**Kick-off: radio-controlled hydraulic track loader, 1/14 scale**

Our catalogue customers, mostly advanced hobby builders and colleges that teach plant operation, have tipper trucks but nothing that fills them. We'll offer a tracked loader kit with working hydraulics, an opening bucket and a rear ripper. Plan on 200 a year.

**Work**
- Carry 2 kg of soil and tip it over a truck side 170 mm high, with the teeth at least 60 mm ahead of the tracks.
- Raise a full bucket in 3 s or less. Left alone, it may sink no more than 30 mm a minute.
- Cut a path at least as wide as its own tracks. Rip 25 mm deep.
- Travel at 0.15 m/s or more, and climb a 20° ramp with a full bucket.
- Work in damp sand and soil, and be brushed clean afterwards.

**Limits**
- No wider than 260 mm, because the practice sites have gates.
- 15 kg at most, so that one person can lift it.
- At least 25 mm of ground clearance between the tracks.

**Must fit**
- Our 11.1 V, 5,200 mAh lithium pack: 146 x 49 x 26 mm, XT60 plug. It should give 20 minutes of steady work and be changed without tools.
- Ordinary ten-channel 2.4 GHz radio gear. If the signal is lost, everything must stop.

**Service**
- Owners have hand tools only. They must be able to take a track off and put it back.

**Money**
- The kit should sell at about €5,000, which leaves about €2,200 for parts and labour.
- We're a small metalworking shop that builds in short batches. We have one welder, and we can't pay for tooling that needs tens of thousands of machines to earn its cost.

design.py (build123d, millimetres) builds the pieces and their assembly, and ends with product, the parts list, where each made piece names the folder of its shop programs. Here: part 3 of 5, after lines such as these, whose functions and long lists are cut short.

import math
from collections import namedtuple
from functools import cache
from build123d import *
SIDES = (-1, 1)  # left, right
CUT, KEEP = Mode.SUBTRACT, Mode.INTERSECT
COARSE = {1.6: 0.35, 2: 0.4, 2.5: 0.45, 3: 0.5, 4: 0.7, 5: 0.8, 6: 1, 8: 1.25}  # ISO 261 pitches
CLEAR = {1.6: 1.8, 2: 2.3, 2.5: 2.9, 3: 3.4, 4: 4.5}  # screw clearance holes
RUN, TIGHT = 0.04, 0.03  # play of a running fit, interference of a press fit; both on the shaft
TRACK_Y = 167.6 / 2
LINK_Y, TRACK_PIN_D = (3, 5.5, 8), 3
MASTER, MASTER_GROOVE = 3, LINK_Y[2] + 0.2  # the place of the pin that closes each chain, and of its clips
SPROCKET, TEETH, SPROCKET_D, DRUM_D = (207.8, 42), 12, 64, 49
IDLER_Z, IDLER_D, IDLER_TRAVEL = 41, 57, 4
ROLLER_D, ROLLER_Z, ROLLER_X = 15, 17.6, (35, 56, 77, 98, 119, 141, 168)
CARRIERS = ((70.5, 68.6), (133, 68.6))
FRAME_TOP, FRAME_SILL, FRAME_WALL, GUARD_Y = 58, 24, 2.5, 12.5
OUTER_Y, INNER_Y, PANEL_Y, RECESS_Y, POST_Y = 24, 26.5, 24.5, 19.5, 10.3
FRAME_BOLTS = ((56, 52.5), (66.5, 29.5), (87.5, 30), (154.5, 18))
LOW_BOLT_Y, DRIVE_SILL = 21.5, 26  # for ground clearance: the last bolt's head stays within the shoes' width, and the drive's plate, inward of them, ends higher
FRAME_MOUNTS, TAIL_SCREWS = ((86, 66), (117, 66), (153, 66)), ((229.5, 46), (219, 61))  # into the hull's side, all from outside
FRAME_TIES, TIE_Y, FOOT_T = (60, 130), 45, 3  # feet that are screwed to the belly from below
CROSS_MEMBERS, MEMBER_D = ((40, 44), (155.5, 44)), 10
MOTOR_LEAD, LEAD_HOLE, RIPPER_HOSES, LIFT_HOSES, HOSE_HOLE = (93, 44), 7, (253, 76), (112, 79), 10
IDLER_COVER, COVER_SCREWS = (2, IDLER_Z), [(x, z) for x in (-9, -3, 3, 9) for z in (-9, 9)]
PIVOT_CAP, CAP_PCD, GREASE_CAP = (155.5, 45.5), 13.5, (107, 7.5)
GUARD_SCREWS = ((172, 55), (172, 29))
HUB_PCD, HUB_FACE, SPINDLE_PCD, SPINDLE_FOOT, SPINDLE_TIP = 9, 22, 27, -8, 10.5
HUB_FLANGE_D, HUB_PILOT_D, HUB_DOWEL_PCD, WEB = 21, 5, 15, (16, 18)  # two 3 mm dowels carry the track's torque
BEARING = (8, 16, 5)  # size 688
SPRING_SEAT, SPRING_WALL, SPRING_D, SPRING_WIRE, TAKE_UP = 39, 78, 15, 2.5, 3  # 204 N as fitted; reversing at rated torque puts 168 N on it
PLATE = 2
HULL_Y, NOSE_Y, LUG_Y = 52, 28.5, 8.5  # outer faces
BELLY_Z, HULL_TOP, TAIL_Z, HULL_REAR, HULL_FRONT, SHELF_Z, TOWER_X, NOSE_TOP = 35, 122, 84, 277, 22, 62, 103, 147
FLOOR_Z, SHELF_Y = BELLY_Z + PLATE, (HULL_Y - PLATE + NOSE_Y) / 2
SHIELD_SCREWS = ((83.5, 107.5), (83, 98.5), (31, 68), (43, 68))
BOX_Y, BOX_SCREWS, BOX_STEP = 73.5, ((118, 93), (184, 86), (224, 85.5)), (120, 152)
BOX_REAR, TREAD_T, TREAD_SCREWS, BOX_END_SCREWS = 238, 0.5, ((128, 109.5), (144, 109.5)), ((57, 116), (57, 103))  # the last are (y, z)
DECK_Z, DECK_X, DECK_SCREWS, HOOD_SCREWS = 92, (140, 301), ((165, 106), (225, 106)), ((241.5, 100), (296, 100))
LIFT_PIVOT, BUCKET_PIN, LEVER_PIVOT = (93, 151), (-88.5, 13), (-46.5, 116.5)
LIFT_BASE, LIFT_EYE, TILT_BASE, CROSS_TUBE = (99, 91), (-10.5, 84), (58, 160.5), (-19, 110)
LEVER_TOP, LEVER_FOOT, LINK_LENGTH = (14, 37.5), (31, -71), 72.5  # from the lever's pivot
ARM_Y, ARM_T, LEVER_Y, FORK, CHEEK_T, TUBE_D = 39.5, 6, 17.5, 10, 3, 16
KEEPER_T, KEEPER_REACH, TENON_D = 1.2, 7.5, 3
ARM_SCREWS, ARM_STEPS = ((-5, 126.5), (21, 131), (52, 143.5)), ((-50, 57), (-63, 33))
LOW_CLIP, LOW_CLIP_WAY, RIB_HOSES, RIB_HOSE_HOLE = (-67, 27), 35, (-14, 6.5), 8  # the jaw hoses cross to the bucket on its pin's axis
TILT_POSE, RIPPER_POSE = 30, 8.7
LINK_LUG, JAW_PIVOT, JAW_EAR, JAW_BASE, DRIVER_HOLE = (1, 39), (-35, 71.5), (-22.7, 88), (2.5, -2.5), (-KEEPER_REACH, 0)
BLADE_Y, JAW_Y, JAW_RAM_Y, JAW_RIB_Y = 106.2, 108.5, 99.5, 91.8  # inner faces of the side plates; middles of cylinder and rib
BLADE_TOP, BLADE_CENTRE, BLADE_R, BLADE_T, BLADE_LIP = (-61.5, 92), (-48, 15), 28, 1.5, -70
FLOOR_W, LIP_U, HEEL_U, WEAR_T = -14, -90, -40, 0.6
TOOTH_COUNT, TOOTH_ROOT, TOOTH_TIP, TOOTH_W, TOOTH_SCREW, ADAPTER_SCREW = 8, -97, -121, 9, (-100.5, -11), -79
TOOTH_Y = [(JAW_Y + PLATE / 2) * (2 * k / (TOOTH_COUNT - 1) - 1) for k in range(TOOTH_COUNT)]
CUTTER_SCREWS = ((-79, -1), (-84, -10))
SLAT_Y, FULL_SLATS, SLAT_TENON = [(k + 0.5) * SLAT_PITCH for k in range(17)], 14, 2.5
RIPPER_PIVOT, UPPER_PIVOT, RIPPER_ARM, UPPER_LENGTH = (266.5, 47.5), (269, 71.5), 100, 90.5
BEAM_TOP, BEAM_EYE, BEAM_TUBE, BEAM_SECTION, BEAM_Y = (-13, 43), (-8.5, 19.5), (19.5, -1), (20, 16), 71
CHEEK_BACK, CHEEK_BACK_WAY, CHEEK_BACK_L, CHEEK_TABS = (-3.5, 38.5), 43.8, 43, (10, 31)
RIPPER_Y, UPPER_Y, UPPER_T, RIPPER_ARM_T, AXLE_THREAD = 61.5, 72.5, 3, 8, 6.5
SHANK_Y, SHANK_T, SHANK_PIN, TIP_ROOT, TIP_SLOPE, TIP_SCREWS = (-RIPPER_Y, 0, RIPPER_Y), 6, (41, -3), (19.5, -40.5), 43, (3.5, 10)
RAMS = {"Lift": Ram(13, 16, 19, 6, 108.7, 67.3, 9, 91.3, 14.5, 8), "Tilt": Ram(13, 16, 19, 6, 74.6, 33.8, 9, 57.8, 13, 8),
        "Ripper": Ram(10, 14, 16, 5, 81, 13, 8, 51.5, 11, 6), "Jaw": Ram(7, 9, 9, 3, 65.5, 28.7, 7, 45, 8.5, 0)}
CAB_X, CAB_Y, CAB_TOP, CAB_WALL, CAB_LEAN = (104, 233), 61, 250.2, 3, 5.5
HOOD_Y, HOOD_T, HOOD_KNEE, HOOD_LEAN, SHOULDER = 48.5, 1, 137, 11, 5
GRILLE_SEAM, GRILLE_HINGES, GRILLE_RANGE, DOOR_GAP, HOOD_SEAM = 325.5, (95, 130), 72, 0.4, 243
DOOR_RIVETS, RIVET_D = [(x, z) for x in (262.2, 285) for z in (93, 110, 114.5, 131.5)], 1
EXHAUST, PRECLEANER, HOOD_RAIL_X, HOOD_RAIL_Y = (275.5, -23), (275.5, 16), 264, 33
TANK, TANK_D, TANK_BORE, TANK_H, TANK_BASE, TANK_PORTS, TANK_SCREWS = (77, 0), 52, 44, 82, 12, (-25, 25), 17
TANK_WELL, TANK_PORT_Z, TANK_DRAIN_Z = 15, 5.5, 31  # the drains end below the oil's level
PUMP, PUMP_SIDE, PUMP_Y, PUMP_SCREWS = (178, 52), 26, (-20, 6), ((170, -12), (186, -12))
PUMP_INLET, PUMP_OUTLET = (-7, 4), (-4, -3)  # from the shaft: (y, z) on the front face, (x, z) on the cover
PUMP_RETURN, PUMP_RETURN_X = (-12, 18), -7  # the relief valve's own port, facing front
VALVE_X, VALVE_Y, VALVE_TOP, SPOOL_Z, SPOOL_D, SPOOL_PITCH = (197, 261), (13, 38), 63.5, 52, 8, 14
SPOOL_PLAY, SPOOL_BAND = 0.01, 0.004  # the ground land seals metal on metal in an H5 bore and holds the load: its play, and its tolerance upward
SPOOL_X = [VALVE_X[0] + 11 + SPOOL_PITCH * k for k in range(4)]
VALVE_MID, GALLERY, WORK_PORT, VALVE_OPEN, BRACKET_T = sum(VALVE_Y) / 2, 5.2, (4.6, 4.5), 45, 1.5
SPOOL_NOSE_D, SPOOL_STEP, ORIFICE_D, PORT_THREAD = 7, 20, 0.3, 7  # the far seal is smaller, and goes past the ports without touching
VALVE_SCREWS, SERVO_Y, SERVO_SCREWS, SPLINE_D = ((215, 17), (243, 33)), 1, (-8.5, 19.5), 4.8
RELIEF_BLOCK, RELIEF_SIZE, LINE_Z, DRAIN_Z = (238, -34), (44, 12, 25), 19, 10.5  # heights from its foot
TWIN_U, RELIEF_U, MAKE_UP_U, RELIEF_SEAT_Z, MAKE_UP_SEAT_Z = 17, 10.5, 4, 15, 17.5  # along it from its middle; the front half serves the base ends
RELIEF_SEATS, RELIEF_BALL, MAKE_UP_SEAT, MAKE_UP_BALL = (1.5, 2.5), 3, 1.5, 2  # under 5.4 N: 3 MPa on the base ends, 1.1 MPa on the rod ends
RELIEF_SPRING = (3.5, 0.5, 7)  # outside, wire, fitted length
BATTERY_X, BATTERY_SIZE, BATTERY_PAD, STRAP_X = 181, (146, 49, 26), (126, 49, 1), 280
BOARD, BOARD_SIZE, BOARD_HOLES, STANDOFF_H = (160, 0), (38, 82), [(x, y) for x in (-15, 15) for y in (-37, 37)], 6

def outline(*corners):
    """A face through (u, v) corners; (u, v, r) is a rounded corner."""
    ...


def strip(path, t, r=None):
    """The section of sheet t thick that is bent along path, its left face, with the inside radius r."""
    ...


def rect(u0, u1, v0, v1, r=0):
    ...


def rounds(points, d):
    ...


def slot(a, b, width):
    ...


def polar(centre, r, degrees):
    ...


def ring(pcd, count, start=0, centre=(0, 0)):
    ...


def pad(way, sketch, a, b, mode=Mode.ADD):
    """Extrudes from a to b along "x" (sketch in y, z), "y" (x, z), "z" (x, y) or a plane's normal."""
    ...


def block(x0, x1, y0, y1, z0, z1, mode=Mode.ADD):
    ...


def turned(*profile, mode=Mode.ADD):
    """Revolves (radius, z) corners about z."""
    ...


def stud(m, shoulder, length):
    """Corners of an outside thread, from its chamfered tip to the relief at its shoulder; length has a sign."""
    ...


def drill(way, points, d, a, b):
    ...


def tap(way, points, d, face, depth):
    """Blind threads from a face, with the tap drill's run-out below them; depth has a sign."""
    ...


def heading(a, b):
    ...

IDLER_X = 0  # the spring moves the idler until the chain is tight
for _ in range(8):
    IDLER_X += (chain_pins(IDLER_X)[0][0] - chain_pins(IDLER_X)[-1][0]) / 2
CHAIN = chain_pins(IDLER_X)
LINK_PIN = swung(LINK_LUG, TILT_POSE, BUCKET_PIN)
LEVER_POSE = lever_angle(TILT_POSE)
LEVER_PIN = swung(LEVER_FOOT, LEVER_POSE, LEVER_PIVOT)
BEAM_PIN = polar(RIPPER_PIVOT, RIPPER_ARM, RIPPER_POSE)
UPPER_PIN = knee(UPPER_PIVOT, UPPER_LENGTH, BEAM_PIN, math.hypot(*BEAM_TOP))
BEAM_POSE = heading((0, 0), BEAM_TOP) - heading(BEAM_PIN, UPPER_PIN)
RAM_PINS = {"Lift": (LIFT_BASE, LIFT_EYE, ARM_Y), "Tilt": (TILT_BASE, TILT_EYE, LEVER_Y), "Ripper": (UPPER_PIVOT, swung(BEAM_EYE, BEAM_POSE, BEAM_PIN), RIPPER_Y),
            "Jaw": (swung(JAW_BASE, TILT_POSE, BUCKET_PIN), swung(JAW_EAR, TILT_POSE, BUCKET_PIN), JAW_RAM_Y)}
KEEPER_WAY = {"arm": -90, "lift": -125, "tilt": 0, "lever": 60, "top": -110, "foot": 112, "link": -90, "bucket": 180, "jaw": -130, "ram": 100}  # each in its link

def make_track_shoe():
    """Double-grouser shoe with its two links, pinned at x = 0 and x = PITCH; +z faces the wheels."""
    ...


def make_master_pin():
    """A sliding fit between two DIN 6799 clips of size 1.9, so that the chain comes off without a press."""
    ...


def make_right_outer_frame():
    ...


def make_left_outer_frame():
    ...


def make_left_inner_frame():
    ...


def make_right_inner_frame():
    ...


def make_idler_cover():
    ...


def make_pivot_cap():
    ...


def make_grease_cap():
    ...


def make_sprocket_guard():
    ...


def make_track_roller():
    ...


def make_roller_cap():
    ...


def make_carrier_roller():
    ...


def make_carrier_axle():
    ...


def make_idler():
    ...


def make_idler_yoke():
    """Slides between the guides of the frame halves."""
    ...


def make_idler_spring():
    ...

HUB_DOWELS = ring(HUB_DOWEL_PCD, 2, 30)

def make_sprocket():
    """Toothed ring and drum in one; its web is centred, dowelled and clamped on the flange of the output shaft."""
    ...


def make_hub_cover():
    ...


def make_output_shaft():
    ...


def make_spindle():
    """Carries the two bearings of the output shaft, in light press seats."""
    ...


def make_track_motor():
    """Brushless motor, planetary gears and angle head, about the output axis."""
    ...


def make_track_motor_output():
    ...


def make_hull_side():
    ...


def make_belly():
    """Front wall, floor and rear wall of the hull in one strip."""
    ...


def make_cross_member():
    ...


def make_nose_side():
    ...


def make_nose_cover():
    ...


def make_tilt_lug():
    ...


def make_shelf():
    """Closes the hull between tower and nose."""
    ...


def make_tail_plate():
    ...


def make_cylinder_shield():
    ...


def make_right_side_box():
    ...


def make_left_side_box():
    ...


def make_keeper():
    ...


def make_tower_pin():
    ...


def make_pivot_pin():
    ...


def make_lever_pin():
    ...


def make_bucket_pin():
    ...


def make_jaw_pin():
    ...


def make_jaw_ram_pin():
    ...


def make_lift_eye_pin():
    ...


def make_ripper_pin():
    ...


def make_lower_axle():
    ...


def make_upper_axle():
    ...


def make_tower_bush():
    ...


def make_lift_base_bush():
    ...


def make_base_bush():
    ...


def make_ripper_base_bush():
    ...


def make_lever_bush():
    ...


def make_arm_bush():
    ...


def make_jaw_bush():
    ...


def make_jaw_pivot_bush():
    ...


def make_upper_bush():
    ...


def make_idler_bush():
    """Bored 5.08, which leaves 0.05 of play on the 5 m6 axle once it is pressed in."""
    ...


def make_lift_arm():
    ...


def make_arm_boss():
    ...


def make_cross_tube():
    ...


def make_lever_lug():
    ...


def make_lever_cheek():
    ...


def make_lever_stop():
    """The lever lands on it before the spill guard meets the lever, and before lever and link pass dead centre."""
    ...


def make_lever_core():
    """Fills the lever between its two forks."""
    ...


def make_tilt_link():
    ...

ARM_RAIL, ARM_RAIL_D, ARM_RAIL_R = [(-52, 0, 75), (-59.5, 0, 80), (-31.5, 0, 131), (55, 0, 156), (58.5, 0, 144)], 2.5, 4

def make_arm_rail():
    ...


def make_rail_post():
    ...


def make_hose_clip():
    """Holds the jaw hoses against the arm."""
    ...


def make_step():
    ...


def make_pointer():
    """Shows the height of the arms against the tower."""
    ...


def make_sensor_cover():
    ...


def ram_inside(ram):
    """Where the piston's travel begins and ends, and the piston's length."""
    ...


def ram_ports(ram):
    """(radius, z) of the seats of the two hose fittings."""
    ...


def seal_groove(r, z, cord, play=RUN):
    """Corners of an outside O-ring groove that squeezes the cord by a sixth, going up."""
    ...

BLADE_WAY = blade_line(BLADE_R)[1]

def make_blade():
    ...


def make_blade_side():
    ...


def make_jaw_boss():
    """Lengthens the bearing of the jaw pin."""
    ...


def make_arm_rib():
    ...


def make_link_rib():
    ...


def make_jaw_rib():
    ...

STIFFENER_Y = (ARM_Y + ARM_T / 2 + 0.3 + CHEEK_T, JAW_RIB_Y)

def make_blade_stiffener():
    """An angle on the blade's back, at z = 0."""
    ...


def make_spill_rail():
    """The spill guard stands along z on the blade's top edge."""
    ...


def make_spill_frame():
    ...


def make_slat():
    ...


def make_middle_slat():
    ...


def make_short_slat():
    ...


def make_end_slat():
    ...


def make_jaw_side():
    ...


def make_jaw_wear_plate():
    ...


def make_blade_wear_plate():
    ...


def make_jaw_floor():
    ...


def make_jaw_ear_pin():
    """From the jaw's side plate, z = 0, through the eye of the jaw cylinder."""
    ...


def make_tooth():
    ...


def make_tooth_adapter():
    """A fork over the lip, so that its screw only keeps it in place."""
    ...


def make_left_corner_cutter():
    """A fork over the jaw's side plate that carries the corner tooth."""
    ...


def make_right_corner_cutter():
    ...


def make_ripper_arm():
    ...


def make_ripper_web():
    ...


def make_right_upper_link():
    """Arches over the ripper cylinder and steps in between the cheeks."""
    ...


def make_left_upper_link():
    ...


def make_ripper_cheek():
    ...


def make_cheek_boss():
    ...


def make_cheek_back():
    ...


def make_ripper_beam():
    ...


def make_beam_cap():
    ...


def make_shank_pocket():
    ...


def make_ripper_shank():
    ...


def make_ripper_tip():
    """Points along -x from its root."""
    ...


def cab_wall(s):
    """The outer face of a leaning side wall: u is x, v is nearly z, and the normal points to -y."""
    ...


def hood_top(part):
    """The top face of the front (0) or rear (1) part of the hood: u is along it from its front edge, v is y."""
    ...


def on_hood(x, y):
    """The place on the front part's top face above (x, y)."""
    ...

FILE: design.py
# Hydraulics and electrics

def make_deck():
    inside, top = HOOD_Y - HOOD_T, DECK_Z + BRACKET_T
    with BuildPart() as deck:
        pad("x", strip([(inside, 111), (inside, DECK_Z), (-inside, DECK_Z), (-inside, 111)], BRACKET_T), *DECK_X)
        drill("y", DECK_SCREWS, CLEAR[2.5], -inside, inside)
        drill("y", HOOD_SCREWS, 2, -inside, inside)
        drill("z", [(BOARD[0] + x, BOARD[1] + y) for x, y in BOARD_HOLES], 4.2, DECK_Z, top)
        for s in SIDES:
            block(STRAP_X - 8.5, STRAP_X + 8.5, s * (BATTERY_SIZE[1] / 2 - 0.5), s * (BATTERY_SIZE[1] / 2 + 2), DECK_Z, top, CUT)
            pad("z", rect(181, 191, s * 26, s * 40, 3), DECK_Z, top, CUT)  # leads
    return deck.part


def make_deck_spacer():
    return washer(2.5, 7, HULL_Y - PLATE - HOOD_Y + HOOD_T)


TANK_LID_SCREWS = ring((TANK_D + TANK_BORE) / 2, 4, 45)


def make_tank():
    r, inside = TANK_D / 2, TANK_BORE / 2
    with BuildPart() as tank:
        turned((0, 0), (r - 0.5, 0), (r, 0.5), (r, TANK_H), (inside + 0.4, TANK_H), (inside, TANK_H - 0.8), (inside, TANK_BASE), (0, TANK_BASE))
        for way in TANK_PORTS:  # suction and return
            port = Plane((0, 0, TANK_PORT_Z), z_dir=(*polar((0, 0), 1, way), 0))
            drill(port, [(0, 0)], 5, r - 6, r)
            drill(port, [(0, 0)], 4.2, TANK_WELL, r)
            drill("z", [polar((0, 0), TANK_WELL, way)], 5, TANK_BASE - 4, TANK_BASE)
            drill("z", [polar((0, 0), TANK_WELL, way)], 4.2, TANK_PORT_Z, TANK_BASE)
            drill(Plane((0, 0, TANK_DRAIN_Z), z_dir=port.z_dir), [(0, 0)], 5, inside - 1, r)  # drains of the relief valves
        tap("z", TANK_LID_SCREWS, 2, TANK_H, -5)
        tap("z", [(0, s * TANK_SCREWS) for s in SIDES], 3, 0, 5.5)
    return tank.part


def make_tank_lid():
    r, inside = TANK_D / 2, TANK_BORE / 2
    with BuildPart() as lid:
        turned((4, -5), (inside - 0.5, -5), (inside - RUN / 2, -4.5), *seal_groove(inside, -2.4, 1.5), (inside - RUN / 2, 0), (r, 0), (r, 2.2), (r - 0.3, 2.5), (4, 2.5))
        drill("z", TANK_LID_SCREWS, CLEAR[2], 0, 2.5)
    return lid.part


NECK_H = NOSE_TOP + 1 - FLOOR_Z - TANK_H - 2.5


def make_filler_neck():
    with BuildPart() as neck:
        turned((2.5, -6), *stud(8, 0, -6), (4.95, 0), (4.95, NECK_H), (3, NECK_H), (3, NECK_H - 7), (2.5, NECK_H - 7))
    return neck.part


def make_breather_cap():
    with BuildPart() as cap:
        turned((0.75, -5), *stud(6, 0, -5), (6, 0), (6, 3.5), (5.5, 4), (0.75, 4))
    return cap.part


def work_ports(x):
    return [(x + s * WORK_PORT[0], VALVE_MID + s * WORK_PORT[1]) for s in SIDES]


def make_valve_block():
    """Four rotary 4/3 valves between a pressure gallery below and a tank gallery above."""
    foot, galleries = FLOOR_Z + BRACKET_T, [(VALVE_MID, SPOOL_Z + s * GALLERY) for s in SIDES]
    ports = [p for x in SPOOL_X for p in work_ports(x)]
    with BuildPart() as valve:
        block(*VALVE_X, *VALVE_Y, foot, VALVE_TOP)
        r, nose, width = SPOOL_D / 2, SPOOL_NOSE_D / 2, VALVE_Y[1] - VALVE_Y[0]
        bore = outline((0, 0), (r + 0.4, 0), (r, 0.7), (r, SPOOL_STEP), (nose, SPOOL_STEP + 0.87), (nose, width), (0, width))  # a 30 degree lead-in for each seal
        for x in SPOOL_X:
            revolve(Pos(x, VALVE_Y[0], SPOOL_Z) * bore, Axis((x, 0, SPOOL_Z), (0, 1, 0)), mode=CUT)
        drill("x", galleries, 4.2, *VALVE_X)
        drill("x", galleries, 5, VALVE_X[0], VALVE_X[0] + 5)
        drill("x", galleries, 5, VALVE_X[1] - 5, VALVE_X[1])
        drill("z", ports, 2.5, SPOOL_Z - 1, VALVE_TOP)
        with Locations(*[(*p, SPOOL_Z - 1) for p in ports]):
            Cone(0, 1.25, 0.75, align=(Align.CENTER, Align.CENTER, Align.MAX), mode=CUT)  # the drill's point
        drill("z", ports, 3, VALVE_TOP - PORT_THREAD, VALVE_TOP)
        tap("z", VALVE_SCREWS, 3, foot, 5.5)
    return valve.part


SPOOL_SEALS, SPOOL_MID, SPOOL_WEB, SPOOL_SCREW = (2.7, 23), VALVE_MID - VALVE_Y[0], 6, 3.2
SPOOL_FLAT, SPOOL_SLOT, SLOT_W, SLOT_FLOOR = (2.5, 6), 4.5, 3, 2.6  # along it from the galleries; the slot's floor is from the axis


def spool(play, nose_play):
    """From the block's face, z = 0. On each side a flat lies under the work port, and a slot leads from it to a V notch in line with the galleries.
    The notch opens at 9 degrees and passes the pump's whole flow at about 29, where the slot opens."""
    r, nose, end, step = (SPOOL_D - play) / 2, (SPOOL_NOSE_D - nose_play) / 2, VALVE_Y[1] - VALVE_Y[0] + 0.2, SPOOL_STEP - 0.2
    socket, web = SPLINE_D / 2 + 0.025, SPOOL_WEB / 2  # slides onto the servo's spline, and is locked by a set screw
    with BuildPart() as plug:
        turned((0, -1.5), (socket, -1.5), (socket, -5), (5, -5), (5, 0), (r, 0), *seal_groove(SPOOL_D / 2, SPOOL_SEALS[0], 1, play), (r, step), (nose, step),
               *seal_groove(SPOOL_NOSE_D / 2, SPOOL_SEALS[1], 1, nose_play), (nose, end), (3, end), (3, end + 0.75), (nose, end + 0.75), (nose, end + 1.6), (nose - 0.4, end + 2), (0, end + 2))
        for s in SIDES:
            block(s * web, s * 5, -5, 5, *[SPOOL_MID + s * z for z in SPOOL_FLAT], CUT)
            pad("x", slot((0, SPOOL_MID), (0, SPOOL_MID + s * SPOOL_SLOT), SLOT_W), s * SLOT_FLOOR, s * 5, CUT)
            pad("y", outline((s * web, SPOOL_MID), *[polar((s * web, SPOOL_MID), s * 2, way) for way in (-30, 30)]), -5, 5, CUT)
        drill("y", [(0, -SPOOL_SCREW)], 2, -5, 0)
    return plug.part


def make_valve_spool():
    return spool(SPOOL_PLAY, RUN)


def relief_stack(seat):
    """Heights of a relief ball's centre, and of the foot of its spring."""
    ball = RELIEF_SEAT_Z - math.sqrt(RELIEF_BALL**2 - seat**2) / 2
    return ball, ball - math.sqrt(RELIEF_BALL**2 - (RELIEF_SPRING[0] - 2 * RELIEF_SPRING[1])**2) / 2 - RELIEF_SPRING[2]


def make_relief_block():
    """Lets the tilt cylinders yield when the arms carry the levers onto their stops. Each tilt line runs in from an end, past its twin fitting,
    to a relief ball that opens down to the drain and a make-up ball that opens up from it."""
    half, side, top = RELIEF_SIZE[0] / 2, RELIEF_SIZE[1] / 2, RELIEF_SIZE[2]
    with BuildPart() as body:
        block(-half, half, -side, side, 0, top)
        drill("x", [(0, DRAIN_Z)], 3.5, -half, RELIEF_U)
        tap("x", [(0, DRAIN_Z)], 5, -half, 4.5)
        for s, seat in zip(SIDES, RELIEF_SEATS):
            drill("x", [(0, LINE_Z)], 1.8, s * half, s * MAKE_UP_U)
            tap("x", [(0, LINE_Z)], 3, s * half, -s * 2.5)
            drill("z", [(s * TWIN_U, 0)], 2.5, LINE_Z, top)
            drill("z", [(s * TWIN_U, 0)], 3, top - 3.5, top)
            drill("z", [(s * RELIEF_U, 0)], seat, RELIEF_SEAT_Z, LINE_Z)
            drill("z", [(s * RELIEF_U, 0)], 4.2, 0, RELIEF_SEAT_Z)
            drill("z", [(s * RELIEF_U, 0)], 5, 0, 8)
            drill("z", [(s * MAKE_UP_U, 0)], MAKE_UP_SEAT, DRAIN_Z, MAKE_UP_SEAT_Z)
            drill("z", [(s * MAKE_UP_U, 0)], 2.5, MAKE_UP_SEAT_Z, top)
            drill("z", [(s * MAKE_UP_U, 0)], 3, top - 6, top)
            tap("z", [(s * TWIN_U, 0)], 3, 0, 5)
    return body.part


def make_relief_spring():
    outside, thickness, fitted = RELIEF_SPRING
    return washer(outside - 2 * thickness, outside, fitted)


def make_servo_bracket():
    with BuildPart() as bracket:
        pad("x", strip([(VALVE_Y[1], FLOOR_Z), (SERVO_Y, FLOOR_Z), (SERVO_Y, 75)], BRACKET_T), *VALVE_X)
        for x in SPOOL_X:
            block(x - 6.1, x + 6.1, 0, 4, SPOOL_Z - 6.2, SPOOL_Z + 17.2, CUT)
        drill("y", [(x, SPOOL_Z + z) for x in SPOOL_X for z in SERVO_SCREWS], 2, 0, 4)
        drill("z", VALVE_SCREWS, CLEAR[3], FLOOR_Z, FLOOR_Z + BRACKET_T)
    return bracket.part


def make_servo():
    """About its output, with the face of its lugs at z = 0."""
    with BuildPart() as servo:
        pad("z", rect(-6, 6, -17, 6, 1), -19, 4.5)
        block(-6, 6, -SERVO_SCREWS[1] - 2, -SERVO_SCREWS[0] + 2, -2, 0)
        pad("z", rounds([(0, 0)], 11), 4.5, 6.5)
        drill("z", [(0, 0)], SPLINE_D + 0.1, 2, 6.5)
        drill("z", [(0, -z) for z in SERVO_SCREWS], CLEAR[2], -2, 0)
    return servo.part


def make_servo_output():
    with BuildPart() as spline:
        pad("z", rounds([(0, 0)], SPLINE_D), 2.1, 10.2)  # 21-tooth spline, drawn at its tips
    return spline.part


def make_pump():
    """Internal gear pump with its relief valve, flanged to a brushless motor; about its shaft."""
    h = PUMP_SIDE / 2
    with BuildPart() as pump:
        pad("y", rect(-h, h, FLOOR_Z - PUMP[1], h, 1.5), *PUMP_Y)
        pad("y", rounds([(0, 0)], 22), PUMP_Y[0] - 5, PUMP_Y[0])
        pad("y", rounds([(0, 0)], 28), PUMP_Y[0] - 29, PUMP_Y[0] - 5)
        pad("y", rounds(ring(26, 4, 45), 4), PUMP_Y[1], PUMP_Y[1] + 2)
        pad("z", rect(PUMP_RETURN_X, -PUMP_RETURN_X, PUMP_RETURN[0] - 5, PUMP_RETURN[0] + 5, 1), h, h + 10)  # relief valve
        drill("x", [PUMP_RETURN], 5, PUMP_RETURN_X, PUMP_RETURN_X + 6)
        drill("y", [PUMP_OUTLET], 5, PUMP_Y[1] - 6, PUMP_Y[1])
        drill("x", [PUMP_INLET], 5, -h, 6 - h)
        drill("z", [(x - PUMP[0], y) for x, y in PUMP_SCREWS], 3, FLOOR_Z - PUMP[1], FLOOR_Z - PUMP[1] + 6)
    return pump.part


def make_board():
    with BuildPart() as board:
        pad("z", rect(-BOARD_SIZE[0] / 2, BOARD_SIZE[0] / 2, -BOARD_SIZE[1] / 2, BOARD_SIZE[1] / 2, 1.5), 0, 1.6)
        drill("z", BOARD_HOLES, 2.7, 0, 1.6)
    return board.part


def make_battery_strap():
    y, z = BATTERY_SIZE[1] / 2, BATTERY_PAD[2] + BATTERY_SIZE[2]
    with BuildPart() as strap:
        pad("x", rect(-y - 1, y + 1, -BRACKET_T - 1, z + 1, 1), -8, 8)
        block(-8, 8, -y, y, -BRACKET_T, z, CUT)
    return strap.part


# Standard parts

def make_battery_pad():
    with BuildPart() as foam:
        block(0, BATTERY_PAD[0], -BATTERY_PAD[1] / 2, BATTERY_PAD[1] / 2, 0, BATTERY_PAD[2])
    return foam.part


def grommet(hole, wall):
    """In a wall from z = 0."""
    r = hole / 2
    with BuildPart() as rubber:
        turned((r - 1.5, -1), (r + 1, -1), (r + 1, 0), (r, 0), (r, wall), (r + 1, wall), (r + 1, wall + 1), (r - 1.5, wall + 1))
    return rubber.part


def cased(length, width, height):
    """A bought electronic unit, standing on z = 0."""
    with BuildPart() as case:
        pad("z", rect(-length / 2, length / 2, -width / 2, width / 2, 1.5), 0, height)
    return case.part


@cache
def screw(standard, d, length):
    """Bears on z = 0, with its shank toward -z."""
    head, high, key = {"ISO4762": {1.6: (3, 1.6, 1.5), 2: (3.8, 2, 1.5), 2.5: (4.5, 2.5, 2), 3: (5.5, 3, 2.5), 4: (7, 4, 3)}, "ISO7380": {2.5: (4.7, 1.4, 1.5), 3: (5.7, 1.65, 2)},
                       "ISO7045": {1.6: (3.2, 1.3, 0), 2: (4, 1.6, 0)}, "TAPPING": {2.2: (4.2, 1.8, 0)}}[standard][d]
    crown = ((head / 2, high - 0.15), (head / 2 - 0.15, high)) if standard == "ISO4762" else ((head / 2, high * 0.3), (head * 0.32, high))
    with BuildPart() as bolt:
        turned((0, -length), (d * 0.38, -length), (d / 2, d * 0.12 - length), (d / 2, 0), (head / 2, 0), *crown, (0, high))
        if key:
            pad("z", outline(*ring(key / math.cos(math.pi / 6), 6)), high * 0.45, high, CUT)
        else:
            for a, b in ((0.45, 0.12), (0.12, 0.45)):
                block(-a * d, a * d, -b * d, b * d, high * 0.5, high, CUT)
    return bolt.part


def dowel(d, length):
    with BuildPart() as pin:
        turned((0, 0), (d * 0.4, 0), (d / 2, d / 10), (d / 2, length - d / 10), (d * 0.4, length), (0, length))
    return pin.part


def washer(bore, outside, thickness):
    with BuildPart() as disc:
        turned((bore / 2, 0), (outside / 2, 0), (outside / 2, thickness), (bore / 2, thickness))
    return disc.part


def e_clip(groove, outside, thickness):
    """DIN 6799, open toward +x."""
    with BuildPart() as clip:
        add(washer(groove, outside, thickness))
        pad("z", outline((0, -groove * 0.42), (outside, -groove * 0.6), (outside, groove * 0.6), (0, groove * 0.42)), 0, thickness, CUT)
    return clip.part


def o_ring(bore, cord):
    with BuildPart() as seal:
        Torus((bore + cord) / 2, cord / 2)
    return seal.part


def set_screw(m, length, key):
    """ISO 4026, from its top face down."""
    r, chamfer = m / 2, 0.6 * COARSE[m]
    with BuildPart() as grub:
        turned((0, -length), (r - chamfer, -length), (r, chamfer - length), (r, 0), (0, 0))
        pad("z", outline(*ring(key / math.cos(math.pi / 6), 6)), -0.4 * length, 0, CUT)
    return grub.part


def ball(d):
    with BuildPart() as sphere:
        Sphere(d / 2)
    return sphere.part


def make_mesh_rivet():
    """Bears on z = 0."""
    with BuildPart() as rivet:
        turned((0, -1.5), (RIVET_D / 2, -1.5), (RIVET_D / 2, 0), (0.9, 0), (0.9, 0.6, 0.55), (0, 0.6))
    return rivet.part


def make_orifice_plug():
    with BuildPart() as plug:
        add(set_screw(3, 3, 1.5))
        drill("z", [(0, 0)], ORIFICE_D, -3, 0)
    return plug.part


def elbow(d, size, reach, stud):
    """Hose elbow with its sleeve: the stud points to -z, the barb to +x."""
    with BuildPart() as fitting:
        pad("z", rect(-size / 2, size / 2, -size / 2, size / 2, 0.8), 0, size + 0.8)
        pad("z", rounds([(0, 0)], d), -stud, 0)
        pad("x", rounds([(0, size / 2 + 0.8)], size - 0.8), 0, reach)
        drill("z", [(0, 0)], d / 2, -stud, size / 2 + 1.2)
        drill("x", [(0, size / 2 + 0.8)], d / 2, 0, reach)
        drill("x", [(0, size / 2 + 0.8)], 2.6, reach - 2.4, reach)
    return fitting.part

def make_twin_fitting():
    with BuildPart() as fitting:
        pad("z", rect(-2.3, 2.3, -4.2, 4.2, 1), 0, 4)
        pad("z", rounds([(0, 0)], 3), -3, 0)
        pad("z", rounds([(0, -2.1), (0, 2.1)], 3.9), 4, 8.5)
        drill("z", [(0, 0)], 1.5, -3, 2)
        block(-0.75, 0.75, -2.8, 2.8, 1.3, 2.8, CUT)
        drill("z", [(0, -2.1), (0, 2.1)], 1.4, 2, 8.5)
    return fitting.part


def make_single_fitting():
    with BuildPart() as fitting:
        turned((0.75, -3), (1.5, -3), (1.5, 0), (1.95, 0), (1.95, 8.5), (0.75, 8.5))
        pad("z", outline(*ring(5.7, 6)), 0, 2.5)
        drill("z", [(0, 0)], 1.5, -3, 8.5)
    return fitting.part


def make_straight_fitting():
    with BuildPart() as fitting:
        turned((1.25, -4), (2.5, -4), (2.5, 0), (3, 0), (3, 8), (1.25, 8))
        pad("z", outline(*ring(8, 6)), 0, 2.5)
        drill("z", [(0, 0)], 2.5, -4, 8)
    return fitting.part


def make_filter():
    with BuildPart() as strainer:
        turned((1.5, -3), (2.5, -3), (2.5, 0), (5, 0), (5, 2), (4, 14), (0, 14), (0, 12), (1.5, 12))
    return strainer.part


def make_led():
    with BuildPart() as led:
        turned((0, 0), (1.9, 0), (1.9, 1), (1.5, 1), (1.5, 5.15, 1.45), (0, 5.15))
        block(-1.45, 1.45, -0.25, 0.25, -4, 0)
    return led.part


def make_rocker_switch():
    with BuildPart() as switch:
        block(-9.5, 9.5, -6.35, 6.35, -11, 0)
        block(-3.9, 3.9, -2.4, 2.4, -17, -11)
        block(-10.5, 10.5, -7.5, 7.5, 0, 2)
        pad("y", outline((-8, 2), (8, 2), (8, 5), (0, 3), (-8, 2.5)), -5, 5)
    return switch.part


# Placing

Place = namedtuple("Place", "at side body tag")
Copy = namedtuple("Copy", "label name at side body tag")
COPIES = []
SIDE_NAME = {-1: "left", 0: "", 1: "right"}
UP, DOWN, FRONT, REAR = (0, 0, 1), (0, 0, -1), (-1, 0, 0), (1, 0, 0)


def one(at=Location(), body="frame", tag="", side=0):
    return [Place(p, side, body, tag) for p in (at if isinstance(at, list) else [at])]


def both(at, body="frame", tag=""):
    """The places that at(side) gives on the left and on the right; {} in the body's name is the side."""
    return [p for s in SIDES for p in one(at(s), body.format(SIDE_NAME[s]), tag, s)]


def put(name, shape, places):
    """Copies of a piece, noted in COPIES for the product's lists."""
    for p in places:
        COPIES.append(Copy(f"{name}-{len(pick(name)) + 1}", name, *p))
    return [p.at * shape for p in places]


def pick(name, side=None, tag=None):
    return [c for c in COPIES if c.name == name and side in (None, c.side) and tag in (None, c.tag)]


def named(name, side=None, tag=None):
    return [c.label for c in pick(name, side, tag)]


def pose(point, degrees):
    return Pos(point[0], 0, point[1]) * Rot(0, degrees, 0)


def at_y(s, *ys):
    return [Pos(0, s * y, 0) for y in ys]


def across(point, y, s, way=0):
    """z points outward on side s, x along way."""
    x, z = polar((0, 0), 1, way)
    return Location(Plane((point[0], s * y, point[1]), (x, 0, z), (0, s, 0)))


def facing(point, normal, up=UP):
    return Location(Plane(point, Vector(up).cross(Vector(normal)), normal))


def on_wall(s, point, out=0, way=0, walls=cab_wall):
    wall = walls(s)
    x, y = polar((0, 0), 1, way)
    return Location(Plane(wall.from_local_coords((*point, -s * out)), wall.x_dir * x + wall.y_dir * y, wall.z_dir * -s))


def middle(a, b):
    return ((a[0] + b[0]) / 2, (a[1] + b[1]) / 2)


def ram_frame(kind, s, z=0, spin=0):
    """On the cylinder's axis, z from its base pin."""
    base, eye, y = RAM_PINS[kind]
    dx, dz = polar((0, 0), 1, heading(base, eye))
    return Location(Plane((base[0], s * y, base[1]), (dz, 0, -dx), (dx, 0, dz))) * Pos(0, 0, z) * Rot(0, 0, spin)


def ram_length(kind):
    return math.dist(*RAM_PINS[kind][:2])


def piston_at(kind):
    return ram_inside(RAMS[kind])[0] + ram_length(kind) - RAMS[kind].shut


def on_barrels(kinds, z, offsets=(Location(),)):
    """Places on the fixed part of cylinders; z(cylinder) is along the axis."""
    return [p for k in kinds for p in both(lambda s: [ram_frame(k, s, z(RAMS[k]), 180 * (k != "Jaw")) * o for o in offsets], "{} " + k.lower() + " barrel", k)]


def on_rods(kinds, z):
    return [p for k in kinds for p in both(lambda s: ram_frame(k, s, z(k)), "{} " + k.lower() + " rod", k)]


def ram_elbows(kind, s):
    barb = (0, -s, 0) if kind == "Jaw" else DOWN
    return [ram_frame(kind, s, z, 180 * (kind != "Jaw")) * Location(Plane((r, 0, 0), barb, (1, 0, 0))) for r, z in ram_ports(RAMS[kind])]


BUCKET, LEVER, BEAM = pose(BUCKET_PIN, TILT_POSE), pose(LEVER_PIVOT, LEVER_POSE), pose(BEAM_PIN, BEAM_POSE)
LINK, LOWER, UPPER = pose(LEVER_PIN, -heading(LEVER_PIN, LINK_PIN)), pose(RIPPER_PIVOT, -RIPPER_POSE), pose(UPPER_PIVOT, -heading(UPPER_PIVOT, UPPER_PIN))
SPILL, TIP = BUCKET * pose(BLADE_TOP, -BLADE_WAY), BEAM * pose(TIP_ROOT, -TIP_SLOPE)
CHEEK_Y = [LEVER_Y + s * (FORK + CHEEK_T) / 2 for s in SIDES]
LEVER_FACE, RIPPER_FACE = LEVER_Y + FORK / 2 + CHEEK_T, RIPPER_Y + FORK / 2 + PLATE
FLAGS = {  # each keeper pin: piece, link, place, the face under its keeper, body
    "arm": ("Tower pin", Location(), LIFT_PIVOT, HULL_Y, "frame"), "lift": ("Tower pin", Location(), LIFT_BASE, HULL_Y, "frame"),
    "tilt": ("Pivot pin", Location(), TILT_BASE, NOSE_Y, "frame"), "lever": ("Pivot pin", Location(), LEVER_PIVOT, LEVER_FACE + 0.3 + CHEEK_T, "arms"),
    "top": ("Lever pin", LEVER, LEVER_TOP, LEVER_FACE, "{} lever"), "foot": ("Lever pin", LEVER, LEVER_FOOT, LEVER_FACE, "{} lever"),
    "link": ("Lever pin", BUCKET, LINK_LUG, LEVER_FACE, "blade"), "bucket": ("Bucket pin", BUCKET, (0, 0), STIFFENER_Y[0], "blade"),
    "jaw": ("Jaw pin", BUCKET, JAW_PIVOT, JAW_Y + PLATE, "jaw"), "ram": ("Jaw ram pin", BUCKET, JAW_BASE, BLADE_Y + PLATE + WEAR_T, "blade")}


def flags(tags, offset=Location()):
    return [p for tag in tags for _, link, point, y, body in [FLAGS[tag]] for p in both(lambda s: link * across(point, y, s, KEEPER_WAY[tag]) * offset, body, tag)]


def low_clip(s):
    """The middle of the last hose clip's passage, on the arm's inner face; x is along the hoses."""
    return across(LOW_CLIP, ARM_T / 2 - ARM_Y, -s, LOW_CLIP_WAY + 180 * (s < 0))


def hub(s, v=0):
    return across(SPROCKET, TRACK_Y + v, s, heading(SPROCKET, CHAIN[0]) + 60)


def on_frames(points, v, body="frame", way=0):
    return both(lambda s: [across(p, TRACK_Y + v, s, way) for p in points], body)


def wheels(points, kind):
    return [p for k, point in enumerate(points, 1) for p in both(lambda s: across(point, TRACK_Y, s), "{} " + f"{kind} {k}")]


if __name__ == "__main__":
    mains, screwed = ("Lift", "Tilt"), ("Lift", "Tilt", "Ripper")
    links = [pose(a, -heading(a, b)) for a, b in zip(CHAIN, CHAIN[1:])]
    rollers, idler = [(x, ROLLER_Z) for x in ROLLER_X], (IDLER_X, IDLER_Z)
    bearing_seats = (SPINDLE_FOOT, SPINDLE_TIP - BEARING[2])
    over_keeper, flip = Pos(KEEPER_REACH, 0, KEEPER_T), Rot(180, 0, 0)
    ripper_pins = ((0, 0), BEAM_TOP, BEAM_EYE)
    axle_ends = ((RIPPER_PIVOT, RIPPER_Y + RIPPER_ARM_T / 2 + 0.2), (UPPER_PIVOT, UPPER_Y + UPPER_T / 2 + 0.2))
    stack_z = {p: hood_top(0).from_local_coords(on_hood(*p)).Z for p in (EXHAUST, PRECLEANER)}
    intake = Pos(*PRECLEANER, stack_z[PRECLEANER] + 2.5)
    tank, tank_lid = Pos(*TANK, FLOOR_Z), Pos(*TANK, FLOOR_Z + TANK_H)
    deck_top, roof = DECK_Z + BRACKET_T, CAB_TOP + 0.8
    valves = ("lift", "tilt", "jaw", "ripper")
    reliefs, relief_top = Pos(*RELIEF_BLOCK, FLOOR_Z), RELIEF_SIZE[2]
    relief_stacks = [(s * RELIEF_U, *relief_stack(seat)) for s, seat in zip(SIDES, RELIEF_SEATS)]
    grille_pin = (GRILLE_SEAM, -HOOD_Y - 1.2)
    grille_hinges = [facing((*grille_pin, z), (0, -1, 0), DOWN) for z in GRILLE_HINGES]

    def tank_ports(z):
        return [tank * facing((*polar((0, 0), TANK_D / 2, way), z), (*polar((0, 0), 1, way), 0)) for way in TANK_PORTS]

    def spools(z, fixed=False):
        return [p for x, v in zip(SPOOL_X, valves) for p in one(facing((x, z, SPOOL_Z), (0, 1, 0), DOWN), "frame" if fixed else f"{v} spool", v)]

    assembly = Compound(children=[
        # hull
        *put("Belly", make_belly(), one()),  # Belly
        *put("Hull side", make_hull_side(), both(lambda s: at_y(s, HULL_Y - 1))),  # Hull side
        *put("Nose side", make_nose_side(), both(lambda s: at_y(s, NOSE_Y - 1))),  # Nose side
        *put("Nose cover", make_nose_cover(), one()),  # Nose cover
        *put("Tilt lug", make_tilt_lug(), both(lambda s: at_y(s, LUG_Y - 1))),  # Tilt lug
        *put("Shelf", make_shelf(), both(lambda s: at_y(s, SHELF_Y))),  # Shelf
        *put("Hose grommet", grommet(HOSE_HOLE, PLATE), both(lambda s: [facing((LIFT_HOSES[0], s * SHELF_Y, LIFT_HOSES[1]), REAR), across(RIPPER_HOSES, HULL_Y - PLATE, s)])),  # Hose grommet
        *put("Tail plate", make_tail_plate(), one()),  # Tail plate
        *put("Cross member", make_cross_member(), one([across(p, 0, 1) for p in CROSS_MEMBERS])),  # Cross member
        *put("Cylinder shield", make_cylinder_shield(), both(lambda s: at_y(s, HULL_Y + 0.75))),  # Cylinder shield
        *put("Shield screw", screw("ISO7045", 2, 3), both(lambda s: [across(p, HULL_Y + 1.5, s) for p in SHIELD_SCREWS])),  # Shield screw
        *put("Left side box", make_left_side_box(), one(side=-1)),  # Left side box
        *put("Right side box", make_right_side_box(), one(side=1)),  # Right side box
        *put("Box screw", screw("ISO7045", 2, 4), both(lambda s: [across(p, HULL_Y + 2, s) for p in BOX_SCREWS])),  # Box screw
        *put("Trim screw", screw("ISO7045", 1.6, 3), both(lambda s: [across(p, BOX_Y + TREAD_T, s) for p in TREAD_SCREWS] + [facing((BOX_REAR, s * y, z), REAR) for y, z in BOX_END_SCREWS])),  # Trim screw
        *put("Sensor cover", make_sensor_cover(), one(across(LIFT_PIVOT, HULL_Y, -1), side=-1)),  # Sensor cover
        # track frames
        *put("Left inner frame", make_left_inner_frame(), one(Pos(0, -TRACK_Y, 0), side=-1)),  # Left inner frame
        *put("Right inner frame", make_right_inner_frame(), one(Pos(0, TRACK_Y, 0), side=1)),  # Right inner frame
        *put("Left outer frame", make_left_outer_frame(), one(Pos(0, -TRACK_Y, 0), side=-1)),  # Left outer frame
        *put("Right outer frame", make_right_outer_frame(), one(Pos(0, TRACK_Y, 0), side=1)),  # Right outer frame
        *put("Frame bolt", screw("ISO4762", 3, 35), both(lambda s: [across(p, TRACK_Y - INNER_Y, s) * flip for p in FRAME_BOLTS[:3]])),  # Frame bolt
        *put("Low frame bolt", screw("ISO4762", 3, 30), both(lambda s: across(FRAME_BOLTS[3], TRACK_Y - LOW_BOLT_Y, s) * flip)),  # Low frame bolt
        *put("Mount screw", screw("ISO4762", 3, 5), on_frames(FRAME_MOUNTS, HULL_Y + 3 - TRACK_Y)),  # Mount screw
        *put("Tie screw", screw("ISO7380", 3, 5), both(lambda s: [Pos(x, s * TIE_Y, BELLY_Z - FOOT_T) * flip for x in FRAME_TIES])),  # Tie screw
        *put("Tail screw", screw("ISO4762", 3, 10), on_frames(TAIL_SCREWS, FRAME_WALL - INNER_Y)),  # Tail screw
        *put("Idler cover", make_idler_cover(), on_frames([IDLER_COVER], PANEL_Y - 0.6)),  # Idler cover
        *put("Cover screw", screw("ISO4762", 1.6, 3), on_frames([(IDLER_COVER[0] + x, IDLER_COVER[1] + z) for x, z in COVER_SCREWS], PANEL_Y + 0.6)),  # Cover screw
        *put("Pivot cap", make_pivot_cap(), on_frames([PIVOT_CAP], RECESS_Y)),  # Pivot cap
        *put("Cap screw", screw("ISO4762", 1.6, 4), on_frames(ring(CAP_PCD, 4, 45, PIVOT_CAP), RECESS_Y + 1.5)),  # Cap screw
        *put("Grease cap", make_grease_cap(), both(lambda s: Pos(GREASE_CAP[0], s * (TRACK_Y + GREASE_CAP[1]), FRAME_TOP))),  # Grease cap
        *put("Sprocket guard", make_sprocket_guard(), both(lambda s: at_y(s, TRACK_Y + RECESS_Y + 0.75))),  # Sprocket guard
        *put("Guard screw", screw("ISO4762", 2, 5), on_frames(GUARD_SCREWS, RECESS_Y + 1.5)),  # Guard screw
        *put("Track roller", make_track_roller(), wheels(rollers, "roller")),  # Track roller
        *put("Roller axle", dowel(3, 28), on_frames(rollers, -13.5)),  # Roller axle
        *put("Roller cap", make_roller_cap(), on_frames(rollers, GUARD_Y, way=90)),  # Roller cap
        *put("Carrier roller", make_carrier_roller(), wheels(CARRIERS, "carrier")),  # Carrier roller
        *put("Carrier axle", make_carrier_axle(), on_frames(CARRIERS, 0)),  # Carrier axle
        *put("Idler", make_idler(), on_frames([idler], 0, "{} idler")),  # Idler
        *put("Idler bush", make_idler_bush(), on_frames([idler], 0, "{} idler")),  # Idler bush
        *put("Idler axle", dowel(5, 26), on_frames([idler], -13, "{} yoke")),  # Idler axle
        *put("Idler yoke", make_idler_yoke(), both(lambda s: Pos(IDLER_X, s * TRACK_Y, IDLER_Z), "{} yoke")),  # Idler yoke
        *put("Idler spring", make_idler_spring(), both(lambda s: facing((SPRING_SEAT, s * TRACK_Y, IDLER_Z), REAR))),  # Idler spring
        *put("Tension screw", screw("ISO4762", 4, 50), both(lambda s: facing((SPRING_WALL + 3 + TAKE_UP, s * TRACK_Y, IDLER_Z), REAR), "{} yoke")),  # Tension screw
        # final drives
        *put("Hull grommet", grommet(LEAD_HOLE, PLATE), on_frames([MOTOR_LEAD], HULL_Y - PLATE - TRACK_Y)),  # Hull grommet
        *put("Frame grommet", grommet(LEAD_HOLE, FRAME_WALL), on_frames([MOTOR_LEAD], -INNER_Y)),  # Frame grommet
        *put("Track motor", make_track_motor(), on_frames([SPROCKET], 0)),  # Track motor
        *put("Track motor output", make_track_motor_output(), both(hub, "{} sprocket")),  # Track motor output
        *put("Spindle", make_spindle(), on_frames([SPROCKET], 0)),  # Spindle
        *put("Spindle screw", screw("ISO4762", 2.5, 25), on_frames(ring(SPINDLE_PCD, 4, 45, SPROCKET), SPINDLE_FOOT + 3)),  # Spindle screw
        *put("Bearing outer ring", washer(10.7, *BEARING[1:]), both(lambda s: [hub(s, v) for v in bearing_seats])),  # Bearing outer ring
        *put("Bearing inner ring", washer(BEARING[0], 10.6, BEARING[2]), both(lambda s: [hub(s, v) for v in bearing_seats], "{} sprocket")),  # Bearing inner ring
        *put("Output shaft", make_output_shaft(), both(hub, "{} sprocket")),  # Output shaft
        *put("Shaft clip", e_clip(6, 12, 0.7), both(lambda s: hub(s, SPINDLE_FOOT - 0.73), "{} sprocket")),  # Shaft clip
        *put("Hub dowel", dowel(3, 6), both(lambda s: [hub(s, WEB[1] - 6.1) * Pos(*p) for p in HUB_DOWELS], "{} sprocket")),  # Hub dowel
        *put("Sprocket", make_sprocket(), both(hub, "{} sprocket")),  # Sprocket
        *put("Hub cover", make_hub_cover(), both(hub, "{} sprocket")),  # Hub cover
        *put("Hub screw", screw("ISO4762", 1.6, 8), both(lambda s: [hub(s, HUB_FACE - 0.5) * Pos(*p) for p in [(0, 0), *ring(HUB_PCD, 6)]], "{} sprocket")),  # Hub screw
        # chains
        *put("Track shoe", make_track_shoe(), both(lambda s: [Pos(0, s * TRACK_Y, 0) * link for link in links])),  # Track shoe
        *put("Track pin", dowel(TRACK_PIN_D, 2 * LINK_Y[2]), on_frames(CHAIN[:MASTER] + CHAIN[MASTER + 1:-1], -LINK_Y[2])),  # Track pin
        *put("Master pin", make_master_pin(), on_frames([CHAIN[MASTER]], 0)),  # Master pin
        *put("Master clip", e_clip(1.9, 4.5, 0.5), both(lambda s: [across(CHAIN[MASTER], TRACK_Y + v, s, heading(SPROCKET, CHAIN[MASTER])) for v in (-MASTER_GROOVE - 0.52, MASTER_GROOVE + 0.02)])),  # Master clip
        # arms and tilt linkage
        *put("Lift arm", make_lift_arm(), both(lambda s: at_y(s, ARM_Y), "arms")),  # Lift arm
        *put("Cross tube", make_cross_tube(), one(pose(CROSS_TUBE, 0), "arms")),  # Cross tube
        *put("Lever lug", make_lever_lug(), both(lambda s: at_y(s, CHEEK_Y[0] - CHEEK_T - 0.3, CHEEK_Y[1] + CHEEK_T + 0.3), "arms")),  # Lever lug
        *put("Lever stop", make_lever_stop(), both(lambda s: at_y(s, *CHEEK_Y), "arms")),  # Lever stop
        *put("Arm boss", make_arm_boss(), both(lambda s: [pose(LIFT_EYE, 0) * p for p in at_y(s, ARM_Y - 3.75, ARM_Y + 3.75)], "arms")),  # Arm boss
        *put("Arm rail", make_arm_rail(), both(lambda s: at_y(s, ARM_Y - (ARM_T + ARM_RAIL_D) / 2), "arms")),  # Arm rail
        *put("Rail post", make_rail_post(), both(lambda s: Pos(ARM_SCREWS[0][0], s * (ARM_Y - (ARM_T + ARM_RAIL_D) / 2), ARM_SCREWS[0][1]), "arms")),  # Rail post
        *put("Hose clip", make_hose_clip(), both(lambda s: [facing((x, s * (ARM_Y - ARM_T / 2), z), (0, -s, 0)) for x, z in ARM_SCREWS[1:]], "arms", "screwed")
             + both(lambda s: low_clip(s) * Pos(0, 7), "arms", "welded")),  # Hose clip
        *put("Arm screw", screw("ISO7045", 2, 8), both(lambda s: [across(p, ARM_Y + ARM_T / 2, s) for p in ARM_SCREWS], "arms")),  # Arm screw
        *put("Pointer", make_pointer(), one(at_y(-1, ARM_Y + ARM_T / 2 + 0.75), "arms", side=-1)),  # Pointer
        *put("Step", make_step(), one([across(p, ARM_Y + ARM_T / 2, -1) for p in ARM_STEPS], "arms", "arm", -1)
             + both(lambda s: LOWER * across((46, 0), RIPPER_Y + RIPPER_ARM_T / 2, s), "ripper frame", "lower")
             + both(lambda s: UPPER * across((14, -6), UPPER_Y + UPPER_T / 2, s, -22), "{} upper link", "upper")),  # Step
        *put("Lever cheek", make_lever_cheek(), both(lambda s: [LEVER * p for p in at_y(s, *CHEEK_Y)], "{} lever")),  # Lever cheek
        *put("Lever core", make_lever_core(), both(lambda s: LEVER * Pos(0, s * LEVER_Y, 0), "{} lever")),  # Lever core
        *put("Tilt link", make_tilt_link(), both(lambda s: LINK * Pos(0, s * LEVER_Y, 0), "{} link")),  # Tilt link
        # blade
        *put("Blade", make_blade(), one(BUCKET, "blade")),  # Blade
        *put("Blade side", make_blade_side(), both(lambda s: BUCKET * Pos(0, s * (BLADE_Y + 1), 0), "blade")),  # Blade side
        *put("Blade wear plate", make_blade_wear_plate(), both(lambda s: BUCKET * Pos(0, s * (BLADE_Y + PLATE + WEAR_T / 2), 0), "blade")),  # Blade wear plate
        *put("Jaw boss", make_jaw_boss(), both(lambda s: BUCKET * Pos(JAW_PIVOT[0], s * (BLADE_Y - CHEEK_T / 2), JAW_PIVOT[1]), "blade")),  # Jaw boss
        *put("Arm rib", make_arm_rib(), both(lambda s: [BUCKET * p for p in at_y(s, *[ARM_Y + k * ((ARM_T + CHEEK_T) / 2 + 0.3) for k in SIDES])], "blade")),  # Arm rib
        *put("Rib grommet", grommet(RIB_HOSE_HOLE, CHEEK_T), both(lambda s: [BUCKET * across(RIB_HOSES, k * ARM_Y + ARM_T / 2 + 0.3, k * s) for k in SIDES], "blade")),  # Rib grommet
        *put("Link rib", make_link_rib(), both(lambda s: [BUCKET * p for p in at_y(s, *CHEEK_Y)], "blade")),  # Link rib
        *put("Jaw rib", make_jaw_rib(), both(lambda s: BUCKET * Pos(0, s * JAW_RIB_Y, 0), "blade")),  # Jaw rib
        *put("Blade stiffener", make_blade_stiffener(), both(lambda s: SPILL * Pos(BLADE_T, s * sum(STIFFENER_Y) / 2, -46) * Rot(0, 90, 0), "blade")),  # Blade stiffener
        *put("Spill rail", make_spill_rail(), one(SPILL, "blade")),  # Spill rail
        *put("Spill frame", make_spill_frame(), one(SPILL, "blade")),  # Spill frame
        *put("Slat", make_slat(), both(lambda s: [SPILL * Pos(0, s * y, 0) for y in SLAT_Y[:FULL_SLATS]], "blade")),  # Slat
        *put("Middle slat", make_middle_slat(), both(lambda s: SPILL * Pos(0, s * SLAT_Y[-3], 0), "blade")),  # Middle slat
        *put("Short slat", make_short_slat(), both(lambda s: SPILL * Pos(0, s * SLAT_Y[-2], 0), "blade")),  # Short slat
        *put("End slat", make_end_slat(), both(lambda s: SPILL * Pos(0, s * SLAT_Y[-1], 0), "blade")),  # End slat
        # jaw
        *put("Jaw floor", make_jaw_floor(), one(BUCKET, "jaw")),  # Jaw floor
        *put("Jaw side", make_jaw_side(), both(lambda s: BUCKET * Pos(0, s * (JAW_Y + 1), 0), "jaw")),  # Jaw side
        *put("Jaw wear plate", make_jaw_wear_plate(), both(lambda s: BUCKET * Pos(0, s * (JAW_Y + PLATE + WEAR_T / 2), 0), "jaw")),  # Jaw wear plate
        *put("Tooth adapter", make_tooth_adapter(), one([BUCKET * Pos(0, y, 0) for y in TOOTH_Y[1:-1]], "jaw")),  # Tooth adapter
        *put("Adapter screw", screw("ISO7045", 2, 5), one([BUCKET * Pos(ADAPTER_SCREW, y, FLOOR_W + PLATE + 1.5) for y in TOOTH_Y[1:-1]], "jaw")),  # Adapter screw
        *put("Left corner cutter", make_left_corner_cutter(), one(BUCKET * Pos(0, TOOTH_Y[0], 0), "jaw", side=-1)),  # Left corner cutter
        *put("Right corner cutter", make_right_corner_cutter(), one(BUCKET * Pos(0, TOOTH_Y[-1], 0), "jaw", side=1)),  # Right corner cutter
        *put("Cutter screw", screw("ISO7045", 2, 6), both(lambda s: [BUCKET * across(p, TOOTH_Y[-1] + 3, s) for p in CUTTER_SCREWS], "jaw")),  # Cutter screw
        *put("Tooth", make_tooth(), one([BUCKET * Pos(0, y, 0) for y in TOOTH_Y], "jaw")),  # Tooth
        *put("Tooth screw", screw("ISO7045", 1.6, 5), one([BUCKET * across(TOOTH_SCREW, 3.2 - y, -1) for y in TOOTH_Y], "jaw")),  # Tooth screw
        *put("Jaw ear pin", make_jaw_ear_pin(), both(lambda s: BUCKET * across(JAW_EAR, JAW_Y, s), "jaw")),  # Jaw ear pin
        *put("Ear screw", screw("ISO7380", 2.5, 5), both(lambda s: BUCKET * across(JAW_EAR, JAW_Y + PLATE, s), "jaw")),  # Ear screw
        *put("Ear clip", e_clip(2.3, 6, 0.6), both(lambda s: BUCKET * across(JAW_EAR, JAW_RAM_Y - 3.33, s, 200), "jaw")),  # Ear clip
        # ripper
        *put("Ripper arm", make_ripper_arm(), both(lambda s: LOWER * Pos(0, s * RIPPER_Y, 0), "ripper frame")),  # Ripper arm
        *put("Ripper web", make_ripper_web(), one(LOWER, "ripper frame")),  # Ripper web
        *put("Left upper link", make_left_upper_link(), one(UPPER * Pos(0, -UPPER_Y, 0), "left upper link", side=-1)),  # Left upper link
        *put("Right upper link", make_right_upper_link(), one(UPPER * Pos(0, UPPER_Y, 0), "right upper link", side=1)),  # Right upper link
        *put("Ripper beam", make_ripper_beam(), one(BEAM, "beam")),  # Ripper beam
        *put("Beam cap", make_beam_cap(), both(lambda s: BEAM * Pos(0, s * (BEAM_Y + 0.75), 0), "beam")),  # Beam cap
        *put("Ripper cheek", make_ripper_cheek(), both(lambda s: [BEAM * p for p in at_y(s, *[RIPPER_Y + k * (FORK + PLATE) / 2 for k in SIDES])], "beam")),  # Ripper cheek
        *put("Cheek boss", make_cheek_boss(), both(lambda s: BEAM * Pos(BEAM_EYE[0], s * (RIPPER_FACE + 0.5), BEAM_EYE[1]), "beam")),  # Cheek boss
        *put("Cheek back", make_cheek_back(), both(lambda s: BEAM * Pos(0, s * RIPPER_Y, 0) * pose(CHEEK_BACK, CHEEK_BACK_WAY), "beam")),  # Cheek back
        *put("Shank pocket", make_shank_pocket(), one([BEAM * Pos(0, y, 0) for y in SHANK_Y], "beam")),  # Shank pocket
        *put("Ripper shank", make_ripper_shank(), one([BEAM * Pos(0, y, 0) for y in SHANK_Y], "beam")),  # Ripper shank
        *put("Shank screw", screw("ISO7380", 3, 12), one([BEAM * across(SHANK_PIN, y + 4.9, 1) for y in SHANK_Y], "beam")),  # Shank screw
        *put("Ripper tip", make_ripper_tip(), one([TIP * Pos(0, y, 0) for y in SHANK_Y], "beam")),  # Ripper tip
        *put("Tip screw", screw("ISO7045", 1.6, 6), one([TIP * across((-u, 0), y + 3.6, 1) for y in SHANK_Y for u in TIP_SCREWS], "beam")),  # Tip screw
        *put("Lower axle", make_lower_axle(), one(across(RIPPER_PIVOT, 0, 1))),  # Lower axle
        *put("Upper axle", make_upper_axle(), one(across(UPPER_PIVOT, 0, 1))),  # Upper axle
        *put("Axle washer", washer(3.2, 9, 0.8), both(lambda s: [across(p, y, s) for p, y in axle_ends])),  # Axle washer
        *put("Axle screw", screw("ISO7380", 3, 6), both(lambda s: [across(p, y + 0.8, s) for p, y in axle_ends])),  # Axle screw
        # pins and bushes
        *put("Tower pin", make_tower_pin(), flags(["arm", "lift"])),  # Tower pin
        *put("Pivot pin", make_pivot_pin(), flags(["tilt", "lever"])),  # Pivot pin
        *put("Lever pin", make_lever_pin(), flags(["top", "foot", "link"])),  # Lever pin
        *put("Bucket pin", make_bucket_pin(), flags(["bucket"])),  # Bucket pin
        *put("Jaw pin", make_jaw_pin(), flags(["jaw"])),  # Jaw pin
        *put("Jaw ram pin", make_jaw_ram_pin(), flags(["ram"])),  # Jaw ram pin
        *put("Keeper", make_keeper(), flags(FLAGS)),  # Keeper
        *put("Keeper screw", screw("ISO7045", 2, 3), flags([tag for tag in FLAGS if tag != "ram"], over_keeper)),  # Keeper screw
        *put("Long keeper screw", screw("ISO7045", 2, 4), flags(["ram"], over_keeper)),  # Long keeper screw
        *put("Lift eye pin", make_lift_eye_pin(), both(lambda s: across(LIFT_EYE, ARM_Y + FORK / 2 + CHEEK_T, s), "{} lift rod")),  # Lift eye pin
        *put("Ripper pin", make_ripper_pin(), both(lambda s: [BEAM * across(p, RIPPER_FACE, s) for p in ripper_pins], "beam")),  # Ripper pin
        *put("Pin clip", e_clip(4, 9, 0.7), both(lambda s: across(LIFT_EYE, ARM_Y - FORK / 2 - CHEEK_T - 0.83, s, 90), "{} lift rod", "lift")
             + both(lambda s: [BEAM * across(p, 2 * RIPPER_Y - RIPPER_FACE - 0.83, s) for p in ripper_pins], "beam", "ripper")),  # Pin clip
        *put("Tower bush", make_tower_bush(), both(lambda s: across(LIFT_PIVOT, ARM_Y, s), "arms")),  # Tower bush
        *put("Lift base bush", make_lift_base_bush(), both(lambda s: across(LIFT_BASE, ARM_Y, s), "{} lift barrel", "Lift")),  # Lift base bush
        *put("Base bush", make_base_bush(), both(lambda s: across(TILT_BASE, LEVER_Y, s), "{} tilt barrel", "Tilt")),  # Base bush
        *put("Ripper base bush", make_ripper_base_bush(), both(lambda s: across(UPPER_PIVOT, RIPPER_Y, s), "{} ripper barrel", "Ripper")),  # Ripper base bush
        *put("Jaw bush", make_jaw_bush(), both(lambda s: BUCKET * across(JAW_BASE, JAW_RAM_Y, s), "{} jaw barrel", "Jaw")),  # Jaw bush
        *put("Jaw pivot bush", make_jaw_pivot_bush(), both(lambda s: BUCKET * across(JAW_PIVOT, BLADE_Y + (PLATE - CHEEK_T) / 2, s), "blade")),  # Jaw pivot bush
        *put("Upper bush", make_upper_bush(), both(lambda s: across(UPPER_PIVOT, UPPER_Y - 0.1, s), "{} upper link")),  # Upper bush
        *put("Lever bush", make_lever_bush(), both(lambda s: across(LEVER_PIVOT, LEVER_Y, s), "{} lever")),  # Lever bush
        *put("Arm bush", make_arm_bush(), both(lambda s: across(BUCKET_PIN, ARM_Y, s), "arms")),  # Arm bush
